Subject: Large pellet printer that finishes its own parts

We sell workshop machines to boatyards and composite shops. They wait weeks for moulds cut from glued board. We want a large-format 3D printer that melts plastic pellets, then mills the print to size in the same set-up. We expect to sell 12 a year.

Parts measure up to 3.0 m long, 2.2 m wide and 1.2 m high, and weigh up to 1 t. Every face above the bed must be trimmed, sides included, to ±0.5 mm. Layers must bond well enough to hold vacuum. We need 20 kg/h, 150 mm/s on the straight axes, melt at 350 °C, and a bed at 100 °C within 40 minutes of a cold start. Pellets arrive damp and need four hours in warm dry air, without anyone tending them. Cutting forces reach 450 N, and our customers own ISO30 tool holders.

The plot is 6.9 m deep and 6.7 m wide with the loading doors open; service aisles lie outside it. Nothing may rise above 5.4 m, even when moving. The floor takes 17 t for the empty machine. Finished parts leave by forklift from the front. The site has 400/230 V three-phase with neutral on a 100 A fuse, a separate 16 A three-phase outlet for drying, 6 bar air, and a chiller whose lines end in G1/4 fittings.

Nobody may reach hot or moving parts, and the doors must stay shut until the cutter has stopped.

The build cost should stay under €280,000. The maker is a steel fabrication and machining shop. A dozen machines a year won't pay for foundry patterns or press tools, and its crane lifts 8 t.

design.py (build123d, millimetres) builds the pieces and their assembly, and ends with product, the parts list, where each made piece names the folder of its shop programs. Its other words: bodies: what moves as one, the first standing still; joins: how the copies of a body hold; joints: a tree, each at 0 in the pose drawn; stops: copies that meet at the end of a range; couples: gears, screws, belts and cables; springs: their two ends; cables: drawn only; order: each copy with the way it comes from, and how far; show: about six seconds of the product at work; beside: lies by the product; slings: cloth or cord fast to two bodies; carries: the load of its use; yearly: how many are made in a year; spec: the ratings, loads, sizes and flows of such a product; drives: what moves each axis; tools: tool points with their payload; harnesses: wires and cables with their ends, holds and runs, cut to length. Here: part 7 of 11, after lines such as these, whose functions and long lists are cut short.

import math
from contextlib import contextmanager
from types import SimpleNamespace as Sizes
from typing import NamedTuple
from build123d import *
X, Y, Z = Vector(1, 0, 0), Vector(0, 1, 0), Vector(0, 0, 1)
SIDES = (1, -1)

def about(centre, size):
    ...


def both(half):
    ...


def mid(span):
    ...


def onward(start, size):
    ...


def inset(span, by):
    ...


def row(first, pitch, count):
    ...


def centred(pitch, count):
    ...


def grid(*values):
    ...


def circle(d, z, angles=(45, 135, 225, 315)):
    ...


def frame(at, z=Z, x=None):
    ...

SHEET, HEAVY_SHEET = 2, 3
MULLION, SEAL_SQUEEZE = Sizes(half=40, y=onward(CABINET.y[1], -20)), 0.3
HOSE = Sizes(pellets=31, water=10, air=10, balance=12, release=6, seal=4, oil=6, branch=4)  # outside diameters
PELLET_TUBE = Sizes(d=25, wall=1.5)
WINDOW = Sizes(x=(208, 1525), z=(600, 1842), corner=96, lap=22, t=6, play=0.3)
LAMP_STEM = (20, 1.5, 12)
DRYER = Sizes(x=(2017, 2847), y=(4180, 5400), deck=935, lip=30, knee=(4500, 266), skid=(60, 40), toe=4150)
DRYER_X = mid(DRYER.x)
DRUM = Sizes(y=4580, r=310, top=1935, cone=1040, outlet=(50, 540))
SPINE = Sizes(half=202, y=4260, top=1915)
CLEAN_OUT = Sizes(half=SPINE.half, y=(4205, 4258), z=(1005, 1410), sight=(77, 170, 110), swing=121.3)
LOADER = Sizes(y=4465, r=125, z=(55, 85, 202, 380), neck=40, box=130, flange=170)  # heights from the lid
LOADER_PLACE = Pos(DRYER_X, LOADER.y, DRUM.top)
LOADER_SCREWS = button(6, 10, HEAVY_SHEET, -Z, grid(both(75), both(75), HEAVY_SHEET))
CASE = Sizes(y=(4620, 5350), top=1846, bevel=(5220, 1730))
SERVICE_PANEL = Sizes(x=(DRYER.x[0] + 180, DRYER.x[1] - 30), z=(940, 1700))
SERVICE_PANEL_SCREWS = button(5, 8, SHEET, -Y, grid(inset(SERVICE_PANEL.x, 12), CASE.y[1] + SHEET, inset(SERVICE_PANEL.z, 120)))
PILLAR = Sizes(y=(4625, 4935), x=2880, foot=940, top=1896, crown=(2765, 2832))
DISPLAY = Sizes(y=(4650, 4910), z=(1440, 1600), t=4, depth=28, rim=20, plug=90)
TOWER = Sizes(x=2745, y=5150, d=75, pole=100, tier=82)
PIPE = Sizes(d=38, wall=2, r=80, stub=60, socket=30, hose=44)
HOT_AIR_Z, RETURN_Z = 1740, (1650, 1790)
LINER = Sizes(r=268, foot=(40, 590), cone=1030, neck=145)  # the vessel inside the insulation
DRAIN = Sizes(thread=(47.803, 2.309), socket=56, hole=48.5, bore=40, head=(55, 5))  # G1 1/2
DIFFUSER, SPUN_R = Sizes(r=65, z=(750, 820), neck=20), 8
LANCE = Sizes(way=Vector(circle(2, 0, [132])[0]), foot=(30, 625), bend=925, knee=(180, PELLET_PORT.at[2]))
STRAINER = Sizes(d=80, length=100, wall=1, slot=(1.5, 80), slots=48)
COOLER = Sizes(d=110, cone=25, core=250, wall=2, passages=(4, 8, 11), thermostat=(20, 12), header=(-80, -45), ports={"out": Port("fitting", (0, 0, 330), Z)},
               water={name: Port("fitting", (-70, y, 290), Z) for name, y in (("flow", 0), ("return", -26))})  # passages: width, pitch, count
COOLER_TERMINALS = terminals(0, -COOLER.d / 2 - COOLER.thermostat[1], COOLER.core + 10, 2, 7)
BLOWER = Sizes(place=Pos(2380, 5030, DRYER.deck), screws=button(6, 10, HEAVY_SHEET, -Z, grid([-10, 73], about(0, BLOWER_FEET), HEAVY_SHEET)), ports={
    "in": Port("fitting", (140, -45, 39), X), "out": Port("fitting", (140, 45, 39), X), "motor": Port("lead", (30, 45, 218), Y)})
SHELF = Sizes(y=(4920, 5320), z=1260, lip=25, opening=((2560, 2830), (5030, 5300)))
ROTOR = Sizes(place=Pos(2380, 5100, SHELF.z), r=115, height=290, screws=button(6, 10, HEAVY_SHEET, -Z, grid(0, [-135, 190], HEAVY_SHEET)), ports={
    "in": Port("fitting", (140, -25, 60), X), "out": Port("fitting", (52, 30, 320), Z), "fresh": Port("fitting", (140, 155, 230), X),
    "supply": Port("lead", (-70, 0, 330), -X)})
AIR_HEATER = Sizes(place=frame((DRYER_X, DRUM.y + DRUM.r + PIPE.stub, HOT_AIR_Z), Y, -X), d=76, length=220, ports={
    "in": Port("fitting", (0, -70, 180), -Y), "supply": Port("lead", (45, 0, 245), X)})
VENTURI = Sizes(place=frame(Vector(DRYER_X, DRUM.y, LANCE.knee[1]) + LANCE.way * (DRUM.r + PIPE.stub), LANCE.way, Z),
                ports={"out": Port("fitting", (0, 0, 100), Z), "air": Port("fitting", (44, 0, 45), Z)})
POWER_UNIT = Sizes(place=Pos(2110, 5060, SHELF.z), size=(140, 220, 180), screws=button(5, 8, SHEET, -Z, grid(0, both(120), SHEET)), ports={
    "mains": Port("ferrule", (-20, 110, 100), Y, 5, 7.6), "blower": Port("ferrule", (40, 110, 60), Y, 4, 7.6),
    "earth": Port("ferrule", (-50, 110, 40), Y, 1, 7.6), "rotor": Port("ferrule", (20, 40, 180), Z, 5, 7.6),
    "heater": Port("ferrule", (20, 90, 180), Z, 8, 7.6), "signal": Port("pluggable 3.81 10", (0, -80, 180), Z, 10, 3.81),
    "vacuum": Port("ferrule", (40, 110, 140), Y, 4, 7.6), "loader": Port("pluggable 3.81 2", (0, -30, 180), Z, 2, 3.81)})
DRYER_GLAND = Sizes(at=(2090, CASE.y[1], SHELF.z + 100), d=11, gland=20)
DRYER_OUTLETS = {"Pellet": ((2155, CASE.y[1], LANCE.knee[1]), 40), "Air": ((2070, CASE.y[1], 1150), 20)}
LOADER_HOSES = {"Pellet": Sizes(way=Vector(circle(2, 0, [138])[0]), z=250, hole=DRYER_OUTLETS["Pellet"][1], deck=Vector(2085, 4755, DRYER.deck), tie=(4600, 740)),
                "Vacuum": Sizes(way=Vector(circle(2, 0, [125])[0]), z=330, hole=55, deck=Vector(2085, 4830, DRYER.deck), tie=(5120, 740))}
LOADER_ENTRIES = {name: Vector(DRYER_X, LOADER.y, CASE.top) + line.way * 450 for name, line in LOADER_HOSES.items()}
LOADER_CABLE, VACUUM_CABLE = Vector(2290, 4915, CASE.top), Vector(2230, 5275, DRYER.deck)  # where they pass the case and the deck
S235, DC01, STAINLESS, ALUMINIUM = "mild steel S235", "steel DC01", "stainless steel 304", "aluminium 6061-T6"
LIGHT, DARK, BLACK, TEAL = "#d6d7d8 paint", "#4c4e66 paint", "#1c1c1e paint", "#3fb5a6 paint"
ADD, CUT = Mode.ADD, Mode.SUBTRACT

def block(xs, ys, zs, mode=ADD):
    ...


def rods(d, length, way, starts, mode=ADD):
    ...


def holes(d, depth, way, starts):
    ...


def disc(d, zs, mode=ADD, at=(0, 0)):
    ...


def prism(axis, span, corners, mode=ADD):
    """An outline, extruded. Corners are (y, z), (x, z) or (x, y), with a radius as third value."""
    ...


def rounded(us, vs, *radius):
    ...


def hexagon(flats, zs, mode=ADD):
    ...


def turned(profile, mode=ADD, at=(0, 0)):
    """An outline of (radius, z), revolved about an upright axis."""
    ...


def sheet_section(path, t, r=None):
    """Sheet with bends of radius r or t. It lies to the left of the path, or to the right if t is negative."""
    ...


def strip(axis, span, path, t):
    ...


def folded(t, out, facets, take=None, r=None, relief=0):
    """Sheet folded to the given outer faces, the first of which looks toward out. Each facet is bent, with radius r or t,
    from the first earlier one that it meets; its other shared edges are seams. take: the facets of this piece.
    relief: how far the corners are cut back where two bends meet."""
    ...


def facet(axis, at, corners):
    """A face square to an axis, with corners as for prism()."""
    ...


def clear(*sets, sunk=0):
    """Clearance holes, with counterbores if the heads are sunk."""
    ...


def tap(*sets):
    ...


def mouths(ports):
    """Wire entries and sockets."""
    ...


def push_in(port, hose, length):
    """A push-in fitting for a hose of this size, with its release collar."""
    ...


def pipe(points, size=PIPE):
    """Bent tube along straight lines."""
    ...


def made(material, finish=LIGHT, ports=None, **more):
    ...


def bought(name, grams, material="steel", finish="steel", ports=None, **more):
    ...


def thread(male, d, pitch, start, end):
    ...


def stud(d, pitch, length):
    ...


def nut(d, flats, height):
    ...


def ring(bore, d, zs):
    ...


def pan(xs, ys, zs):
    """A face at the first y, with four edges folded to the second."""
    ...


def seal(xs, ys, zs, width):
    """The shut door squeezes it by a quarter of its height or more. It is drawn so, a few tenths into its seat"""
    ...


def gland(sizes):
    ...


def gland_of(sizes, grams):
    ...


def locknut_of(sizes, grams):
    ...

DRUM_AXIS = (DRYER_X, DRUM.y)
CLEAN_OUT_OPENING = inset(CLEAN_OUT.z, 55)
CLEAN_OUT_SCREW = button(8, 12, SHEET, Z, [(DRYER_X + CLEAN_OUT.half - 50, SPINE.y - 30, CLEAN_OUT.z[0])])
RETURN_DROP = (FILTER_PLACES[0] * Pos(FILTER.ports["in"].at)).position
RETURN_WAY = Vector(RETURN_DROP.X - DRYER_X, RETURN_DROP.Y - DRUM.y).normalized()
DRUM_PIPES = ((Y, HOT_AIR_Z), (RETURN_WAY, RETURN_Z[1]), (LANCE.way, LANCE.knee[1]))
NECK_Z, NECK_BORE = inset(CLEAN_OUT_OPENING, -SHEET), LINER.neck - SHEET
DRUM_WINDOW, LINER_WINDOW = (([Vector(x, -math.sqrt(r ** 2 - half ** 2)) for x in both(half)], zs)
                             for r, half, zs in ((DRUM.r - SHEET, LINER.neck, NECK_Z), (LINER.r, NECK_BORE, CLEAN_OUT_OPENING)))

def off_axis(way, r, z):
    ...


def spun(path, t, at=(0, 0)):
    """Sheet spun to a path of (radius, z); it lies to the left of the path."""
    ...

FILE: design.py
def drum_shell(r, foot, edges, window_zs):
    zs = (foot, DRUM.top - HEAVY_SHEET)
    with BuildPart() as shell:
        disc(2 * r, zs, at=DRUM_AXIS)
        disc(2 * (r - SHEET), zs, CUT, DRUM_AXIS)
        prism(Z, window_zs, [DRUM_AXIS, *[(DRYER_X + 2 * way.X, DRUM.y + 2 * way.Y) for way in edges]], CUT)
        for way, z in DRUM_PIPES:
            holes(PIPE.d, DRUM.r, way, [(*DRUM_AXIS, z)])
    return shell.part


@made(STAINLESS)
def make_drying_hopper():
    return drum_shell(DRUM.r, DRYER.deck, *DRUM_WINDOW)


@made(STAINLESS, "stainless steel")
def make_hopper_liner():
    return drum_shell(LINER.r, LINER.cone, *LINER_WINDOW)


CONE_PATH, LINER_PATH = ([(DRAIN.hole / 2, tip[1]), tip, (wall.r - SHEET, wall.cone), (wall.r - SHEET, wall.cone + 15)] for wall, tip in ((DRUM, DRUM.outlet), (LINER, LINER.foot)))
DRAIN_Z = (DRUM.outlet[1] + SHEET, LINER.foot[1])


@made(STAINLESS)
def make_drying_hopper_cone():
    with BuildPart() as cone:
        spun(CONE_PATH, SHEET, DRUM_AXIS)
    return cone.part


@made(STAINLESS, "stainless steel")
def make_liner_cone():
    with BuildPart() as cone:
        spun(LINER_PATH, SHEET, DRUM_AXIS)
    return cone.part


@made(STAINLESS, "stainless steel")
def make_hopper_neck():
    """Two of these angles lead the clean-out opening from the liner through insulation and drum to the front, and are welded tight to all three."""
    (low, top), half, front = NECK_Z, LINER.neck, SPINE.y + SHEET - DRUM.y
    flat, seat = half - 3 * SHEET, LINER_WINDOW[0][0].Y
    with BuildPart() as neck:
        strip(Y, (front, seat), [(half, low + SHEET), (half, top), (-half, top)], SHEET)
        disc(2 * LINER.r, onward(top, -SHEET), CUT)
        block((flat, half), (-math.sqrt(LINER.r ** 2 - flat ** 2), 0), onward(top, -3 * SHEET), CUT)  # the bend ends square
    return neck.part


@bought("granulated mineral wool, poured between the walls", 7200, "mineral wool felt", "#c9b98a plastic")
def make_hopper_insulation():
    """40 thick: with air at 120 C the hopper loses 260 W, and its outside stays under 40 C."""
    top, outer = DRUM.top - HEAVY_SHEET, sheet_section(CONE_PATH, SHEET, SPUN_R)[len(CONE_PATH) - 1:]
    with BuildPart() as wool:
        turned([*outer, *LINER_PATH[:-1], (LINER.r, LINER.cone), (LINER.r, top), (DRUM.r - SHEET, top)])
        disc(DRAIN.socket, DRAIN_Z, CUT)
        block(both(LINER.neck), (-DRUM.r, 0), NECK_Z, CUT)
        for way, z in DRUM_PIPES:
            holes(PIPE.d, DRUM.r, way, [(0, 0, z)])
    return wool.part


@bought("weld-on socket G1 1/2, 48 long", 250, STAINLESS, "stainless steel", threads=[thread(False, *DRAIN.thread, *grid(0, 0, DRAIN_Z))])
def make_drain_socket():
    return ring(DRAIN.thread[0], DRAIN.socket, DRAIN_Z)


DRAIN_REACH = LINER.foot[1] + SHEET - DRUM.outlet[1]


@bought("screw-in air inlet G1 1/2 with sieve and non-return flap", 280, STAINLESS, "stainless steel", threads=stud(*DRAIN.thread, DRAIN_REACH))
def make_drain_plug():
    """Lets the conveying air in just under the lance's mouth. Unscrewed, it empties the hopper."""
    with BuildPart() as plug:
        disc(DRAIN.thread[0], (-DRAIN_REACH, 0))
        hexagon(DRAIN.head[0], (0, DRAIN.head[1]))
        disc(DRAIN.bore, (1 - DRAIN_REACH, DRAIN.head[1]), CUT)
        with BuildSketch(Plane.XY.offset(-DRAIN_REACH)):
            with GridLocations(3, 0, 12, 1):
                Rectangle(2, DRAIN.bore)
            Circle(DRAIN.bore / 2, mode=Mode.INTERSECT)
        extrude(amount=1, mode=CUT)
    return plug.part


DOWN_PIPE = [off_axis(Y, DRUM.r + PIPE.stub, HOT_AIR_Z), off_axis(Y, 0, HOT_AIR_Z), off_axis(Y, 0, DIFFUSER.z[1] - DIFFUSER.neck)]
RETURN_PIPE = [off_axis(RETURN_WAY, LINER.r - PIPE.socket - 8, RETURN_Z[1]), *[Vector(RETURN_DROP.X, RETURN_DROP.Y, z) for z in reversed(RETURN_Z)]]
PELLET_LANCE = [off_axis(LANCE.way, *point) for point in (LANCE.foot, (LANCE.knee[0], LANCE.bend), LANCE.knee, (DRUM.r + PIPE.stub, LANCE.knee[1]))]
DIFFUSER_PATH = [(PIPE.d / 2, DIFFUSER.z[1]), (PIPE.d / 2 + 12, DIFFUSER.z[1]), (DIFFUSER.r, DIFFUSER.z[0])]


@made(STAINLESS, "stainless steel")
def make_down_pipe():
    with BuildPart() as part:
        pipe(DOWN_PIPE)
    return part.part


@made(STAINLESS, "stainless steel")
def make_diffuser():
    with BuildPart() as cone:
        spun(DIFFUSER_PATH, -SHEET, DRUM_AXIS)
    return cone.part


@made(STAINLESS, "stainless steel")
def make_return_pipe():
    """Takes the air from above the pellets to the cooler."""
    with BuildPart() as part:
        pipe(RETURN_PIPE)
    return part.part


@bought("slotted suction strainer 80 x 100, slots 1.5, with pipe clamp 38", 380, STAINLESS, "stainless steel")
def make_return_strainer():
    """Keeps pellets of 2 and more out of the pipe; the air comes to it at 0.9 m/s."""
    r, bore, length, wall, (wide, long) = STRAINER.d / 2, PIPE.d / 2, STRAINER.length, STRAINER.wall, STRAINER.slot
    with BuildPart() as strainer:
        turned([(bore, -PIPE.socket), (bore + 3, -PIPE.socket), (bore + 3, 0), (r, 0), (r, length), (0, length),
                (0, length - wall), (r - wall, length - wall), (r - wall, wall), (bore - PIPE.wall, wall), (bore - PIPE.wall, 0), (bore, 0)])
        with Locations((0, 0, length / 2)), PolarLocations(r, STRAINER.slots):
            Box(4 * wall, wide, long, mode=CUT)
    return strainer.part


@bought("water-cooled in-line air cooler 110 x 250, 2 kW, with pipe clamp 38, push-in fittings 10 and an outlet thermostat that opens at 50 C", 2600,
        "aluminium", "aluminium", {**COOLER.ports, **COOLER.water, "thermostat": COOLER_TERMINALS})
def make_return_air_cooler():
    """With 4 l/min of water at 20 C it brings the air from 110 to under 40 C. Dust and condensate fall through its upright passages into the filter.
    If the water fails, the thermostat stops the heaters."""
    r, bore, zs, (wide, pitch, count) = COOLER.d / 2, PIPE.d / 2, onward(COOLER.cone, COOLER.core), COOLER.passages
    end, inner = zs[1] + COOLER.cone, r - 2 * COOLER.wall
    with BuildPart() as cooler:
        turned([(0, -PIPE.socket), (bore + 5, -PIPE.socket), (bore + 5, 0), (r, zs[0]), (r, zs[1]), (bore + 5, end), (0, end)])
        prism(Z, zs, rounded(COOLER.header, inset((COOLER.water["return"].at[1], 0), -12), 5))
        rods(COOLER.thermostat[0], 2 * COOLER.thermostat[1], Y, [COOLER_TERMINALS.at])
        mouths({"thermostat": COOLER_TERMINALS})
        spigots(COOLER.ports)
        for port in COOLER.water.values():
            push_in(port, HOSE.water, 20)
        turned([(0, -PIPE.socket), (bore, -PIPE.socket), (bore, 0), (bore - PIPE.wall, 0), (inner, zs[0]), (0, zs[0])], CUT)
        turned([(0, zs[1]), (inner, zs[1]), (bore - PIPE.wall, end), (0, end)], CUT)
        with BuildSketch(Plane.XY.offset(zs[0])):  # the fins in them, and the water's ways between them, are left out
            with GridLocations(0, pitch, 1, count):
                Rectangle(COOLER.d, wide)
            Circle(inner - COOLER.wall, mode=Mode.INTERSECT)
        extrude(amount=COOLER.core, mode=CUT)
    return cooler.part


@made(STAINLESS, "stainless steel")
def make_pellet_lance():
    """Draws the driest pellets from the tip of the cone."""
    with BuildPart() as part:
        pipe(PELLET_LANCE)
    return part.part


def spigots(ports, length=30, guard=True):
    """Those for air have a wire guard in their mouth."""
    for port in ports.values():
        if port.by == "fitting":
            rods(PIPE.d, length, -port.out, [port.at])
            holes(PIPE.d - 2 * PIPE.wall, length + 2, -port.out, [port.at])
            if guard:
                with Locations(frame(Vector(port.at) - port.out, port.out)), PolarLocations(0, 2, 0, 180):
                    Box(PIPE.d - PIPE.wall, 1.5, 1.5)


@bought("side channel blower 400 V 400 W, 80 m3/h, 120 mbar", 10000, "aluminium", "aluminium", BLOWER.ports)
def make_dryer_blower():
    """One drives the drying air. The other is the loader's vacuum source: at 60 mbar it draws 45 m3/h, which is 25 m/s in the suction hose."""
    with BuildPart() as blower:
        prism(Z, (0, BLOWER.screws.grip), rounded((-30, 95), both(115), 8))
        rods(74, 175, X, grid(-65, both(45), 39))  # silencers
        rods(246, 70, X, [(-125, 0, 128)])
        fillet(blower.edges().filter_by(GeomType.CIRCLE).sort_by(Axis.X)[0], 25)
        rods(125, 170, X, [(-55, 0, 132)])
        block((-15, 75), both(45), (180, 240))  # terminal box
        spigots(BLOWER.ports)
        clear(BLOWER.screws)
    return blower.part


@made(DC01)
def make_dryer_shelf():
    (front, rear), z = SHELF.y, SHELF.z
    with BuildPart() as shelf:
        strip(X, inset(DRYER.x, SHEET), [(front, z - SHELF.lip), (front, z), (rear, z), (rear, z - SHELF.lip)], -HEAVY_SHEET)
        prism(Z, onward(z, -HEAVY_SHEET), rounded(*SHELF.opening, 20), CUT)
        prism(Z, onward(z, -HEAVY_SHEET), rounded((2130, 2290), (5200, 5290), 20), CUT)  # the blower's cable
        tap(ROTOR.screws.at(ROTOR.place), POWER_UNIT.screws.at(POWER_UNIT.place))
    return shelf.part


@bought("desiccant rotor unit, 80 m3/h, with drive, regeneration fan, and heater 400 V 2000 W with thermostat and cut-out", 11000, finish="zinc steel", ports=ROTOR.ports)
def make_desiccant_rotor():
    r, high, (_, y, z) = ROTOR.r, ROTOR.height, ROTOR.ports["fresh"].at
    with BuildPart() as unit:
        prism(Z, (0, ROTOR.screws.grip), rounded(both(60), (-150, 205), 8))
        turned([(0, 0), (r, 0), (r, 90), (r - 6, 90), (r - 6, high - 40), (r, high - 40), (r, high, 6), (0, high)])
        rods(84, 200, X, [(-90, y - 10, z)])  # regeneration fan and heater
        rods(50, 70, Y, [(-50, r - 25, 55)])  # wet air leaves toward the louvres
        holes(46, 40, -Y, [(-50, r + 45, 55)])
        block((-70, 0), both(35), (high, high + 70))  # gear motor
        spigots(ROTOR.ports, 40)
        clear(ROTOR.screws)
    return unit.part


@bought("in-line air heater 400 V 4000 W with thermocouple, cut-out and pipe clamp 38", 2300, STAINLESS, "stainless steel", AIR_HEATER.ports)
def make_air_heater():
    r, length, bore = AIR_HEATER.d / 2, AIR_HEATER.length, PIPE.d / 2
    with BuildPart() as heater:
        turned([(0, -PIPE.socket), (bore + 5, -PIPE.socket), (bore + 5, 0), (r, 20), (r, length), (45, length), (45, length + 50, 4), (0, length + 50)])
        spigots(AIR_HEATER.ports, 40)
        turned([(0, -PIPE.socket), (bore, -PIPE.socket), (bore, 0), (bore - 2, 0), (r - 6, 25), (r - 6, length - 5), (0, length - 5)], CUT)
        rods(10, length - 40, Z, circle(36, 40, row(30, 60, 6)))  # elements
    return heater.part


@bought("compressed-air venturi conveyor with pipe clamp 38 and hose spigot 25", 620, "aluminium", "aluminium", VENTURI.ports)
def make_pellet_venturi():
    bore, spigot, end, (x, _, z) = PIPE.d / 2, PELLET_TUBE.d / 2, VENTURI.ports["out"].at[2], VENTURI.ports["air"].at
    with BuildPart() as venturi:
        turned([(bore, -PIPE.socket), (bore + 5, -PIPE.socket), (bore + 5, 0), (32, 5), (32, 55), (spigot, 60), (spigot, end),
                (spigot - PELLET_TUBE.wall, end), (spigot - 3, 30), (bore - 2, 0), (bore, 0)])
        block((28, x + 8), both(8), (z - 25, z))  # elbow for the air
        holes(6, 18, -Z, [(x, 0, z)])
        holes(4, x, -X, [(x, 0, z - 15)])
    return venturi.part


@bought("power unit of the dryer controller, 400 V 7.5 kW: breaker, contactors, motor starters for both blowers, solid-state relays and 24 V supply in a case", 3200, finish="zinc steel", ports=POWER_UNIT.ports)
def make_dryer_power_unit():
    wide, deep, high = POWER_UNIT.size
    with BuildPart() as unit:
        prism(Z, (0, POWER_UNIT.screws.grip), rounded(both(30), about(0, deep + 40), 5))
        prism(Z, (0, high), rounded(about(0, wide), about(0, deep), 4))
        with Locations(*grid(wide / 2, centred(12, 14), high / 2)):
            Box(2, 4, 100, mode=CUT)
        mouths(POWER_UNIT.ports)
        clear(POWER_UNIT.screws)
    return unit.part


@gland_of(DRYER_GLAND, 14)
def make_dryer_gland():
    return gland(DRYER_GLAND)


@locknut_of(DRYER_GLAND, 2)
def make_dryer_gland_nut():
    return nut(DRYER_GLAND.gland, 1.2 * DRYER_GLAND.gland, 6)


@made(STAINLESS)
def make_drying_hopper_lid():
    with BuildPart() as lid:
        zs = onward(DRUM.top, -HEAVY_SHEET)
        disc(2 * DRUM.r, zs, at=DRUM_AXIS)
        disc(2 * LOADER.neck, zs, CUT, (DRYER_X, LOADER.y))
        tap(LOADER_SCREWS.at(LOADER_PLACE))
    return lid.part


@made(STAINLESS)
def make_dryer_front():
    xs, zs = about(DRYER_X, 2 * SPINE.half), (DRYER.deck, SPINE.top)
    ys = (SPINE.y, DRUM.y - math.sqrt(DRUM.r ** 2 - (SPINE.half - SHEET) ** 2))
    with BuildPart() as front:
        folded(SHEET, -Y, [facet(Y, SPINE.y, rounded(xs, zs)), *[facet(X, x, rounded(ys, zs)) for x in xs], facet(Z, SPINE.top, rounded(xs, ys))])
        disc(2 * DRUM.r + 0.2, onward(SPINE.top, -SHEET), CUT, DRUM_AXIS)
        prism(Y, onward(SPINE.y, SHEET), rounded(about(DRYER_X, 2 * NECK_BORE), CLEAN_OUT_OPENING, SHEET), CUT)
    return front.part


def sight_outline(lap=0):
    wide, high, straight = CLEAN_OUT.sight
    half = [(0, -high / 2 - lap), (wide / 2 + lap, -straight / 2 - lap / 2), (wide / 2 + lap, straight / 2 + lap / 2)]
    return [(DRYER_X + side * x, mid(CLEAN_OUT.z) + side * z) for side in SIDES for x, z in half]


@made(STAINLESS)
def make_dryer_door():
    with BuildPart() as door:
        pan(about(DRYER_X, 2 * CLEAN_OUT.half), CLEAN_OUT.y, CLEAN_OUT.z)
        prism(Y, onward(CLEAN_OUT.y[0], SHEET), sight_outline(), CUT)
        clear(CLEAN_OUT_SCREW)
    return door.part


@made(STAINLESS)
def make_dryer_door_catch():
    """A screw from below holds the door shut against the pellets"""
    x, y, z = CLEAN_OUT_SCREW.seats[0][0]
    with BuildPart() as catch:
        block(about(x, 40), (y - 12, SPINE.y), onward(z + SHEET, 20))
        holes(CLEAN_OUT_SCREW.d, 30, Z, [(x, y, z)])
    return catch.part


SIGHT_PANE_YS, SIGHT_LAP = (CLEAN_OUT.y[0] + SHEET, CLEAN_OUT.y[1] - WINDOW.t), 15


@bought("closed-cell silicone sponge pad, 51 thick, with a sealing rim 18 x 75, drawn as squeezed", 1400, "foam", "#b5482a plastic")
def make_dryer_door_seal():
    """Fills the door, so that neither pellets nor hot air reach its face, which stays at 32 C"""
    xs, zs, rim = about(DRYER_X, 2 * CLEAN_OUT.half - 60), inset(CLEAN_OUT_OPENING, -20), 18
    with BuildPart() as pad:
        add(seal(xs, (SIGHT_PANE_YS[0], SPINE.y + SEAL_SQUEEZE), zs, rim))
        block(inset(xs, rim / 2), (SIGHT_PANE_YS[0], CLEAN_OUT.y[1]), inset(zs, rim / 2))
        prism(Y, CLEAN_OUT.y, sight_outline(), CUT)
        for y in SIGHT_PANE_YS:
            prism(Y, onward(y, WINDOW.t), sight_outline(SIGHT_LAP), CUT)
    return pad.part


@bought("toughened glass, 6 thick, cut to size", 260, "glass", "#6d7072 plastic")
def make_sight_pane():
    with BuildPart() as pane:
        prism(Y, onward(CLEAN_OUT.y[0] + SHEET, WINDOW.t), sight_outline(SIGHT_LAP))
    return pane.part


@made(DC01)
def make_dryer_case():
    with BuildPart() as case:
        strip(X, inset(DRYER.x, SHEET), [(CASE.y[0], CASE.top), (CASE.bevel[0], CASE.top), (CASE.y[1], CASE.bevel[1]), (CASE.y[1], DRYER.deck)], -SHEET)
        disc(2 * DRUM.r + 2, onward(CASE.top, -SHEET), CUT, DRUM_AXIS)
        disc(LAMP_STEM[0] + 0.2, onward(CASE.top, -SHEET), CUT, (TOWER.x, TOWER.y))
        prism(Y, onward(CASE.y[1], -SHEET), rounded(inset(SERVICE_PANEL.x, 25), inset(SERVICE_PANEL.z, 25), 10), CUT)
        for at, d in (*DRYER_OUTLETS.values(), (DRYER_GLAND.at, DRYER_GLAND.gland + 0.2)):
            holes(d, SHEET, -Y, [at])
        for name, at in LOADER_ENTRIES.items():
            holes(LOADER_HOSES[name].hole, SHEET, -Z, [at])
        holes(DRYER_OUTLETS["Air"][1], SHEET, -Z, [LOADER_CABLE])
        tap(SERVICE_PANEL_SCREWS)
    return case.part


@made(DC01)
def make_dryer_service_panel():
    with BuildPart() as panel:
        prism(Y, onward(CASE.y[1], SHEET), rounded(SERVICE_PANEL.x, SERVICE_PANEL.z, 5))
        with BuildSketch(Plane((DRYER_X, CASE.y[1], mid(SERVICE_PANEL.z)), x_dir=X, z_dir=Y)):
            with GridLocations(150, 25, 3, 10):
                SlotOverall(120, 6)
        extrude(amount=SHEET, mode=CUT)
        clear(SERVICE_PANEL_SCREWS)
    return panel.part


def case_side(x, side):
    front, rear = CASE.y
    with BuildPart() as part:
        folded(SHEET, X * side, [facet(X, x, [(front, DRYER.deck), (rear, DRYER.deck), (rear, CASE.bevel[1]), (CASE.bevel[0], CASE.top), (front, CASE.top)]),
                                 facet(Y, front, rounded((x, DRYER_X + side * DRUM.r), (DRYER.deck, CASE.top - SHEET)))])
    return part.part


@made(DC01)
def make_right_case_side():
    with BuildPart() as side:
        add(case_side(DRYER.x[1], 1))
        holes(60, SHEET, -X, [(DRYER.x[1], mid(DISPLAY.y) + DISPLAY.plug, mid(DISPLAY.z))])  # the controller's wires
    return side.part


@made(DC01)
def make_left_case_side():
    return case_side(DRYER.x[0], -1)


PILLAR_PATH = [(DRYER.x[1], PILLAR.foot), (PILLAR.x, PILLAR.foot), (PILLAR.x, CASE.top), (PILLAR.crown[1], PILLAR.top),
               (PILLAR.crown[0], PILLAR.top), (PILLAR.crown[0], CASE.top)]


@made(DC01, TEAL)
def make_dryer_pillar():
    with BuildPart() as pillar:
        strip(Y, inset(PILLAR.y, SHEET), PILLAR_PATH, SHEET)
        block(onward(PILLAR.x, -SHEET), inset(DISPLAY.y, DISPLAY.rim), inset(DISPLAY.z, DISPLAY.rim), CUT)
    return pillar.part


@made(DC01, TEAL)
def make_dryer_pillar_cheek():
    with BuildPart() as cheek:
        prism(Y, (0, SHEET), [*PILLAR_PATH, (DRYER.x[1], CASE.top)])
    return cheek.part


DISPLAY_NAME = "dryer controller with touch display, 24 V 8 W"
DISPLAY_FACE = [about(0, high - low) for low, high in (DISPLAY.y, DISPLAY.z)]


def display_glass(mode):
    block(inset(DISPLAY_FACE[0], 35), inset(DISPLAY_FACE[1], 30), onward(DISPLAY.t, -2), mode)
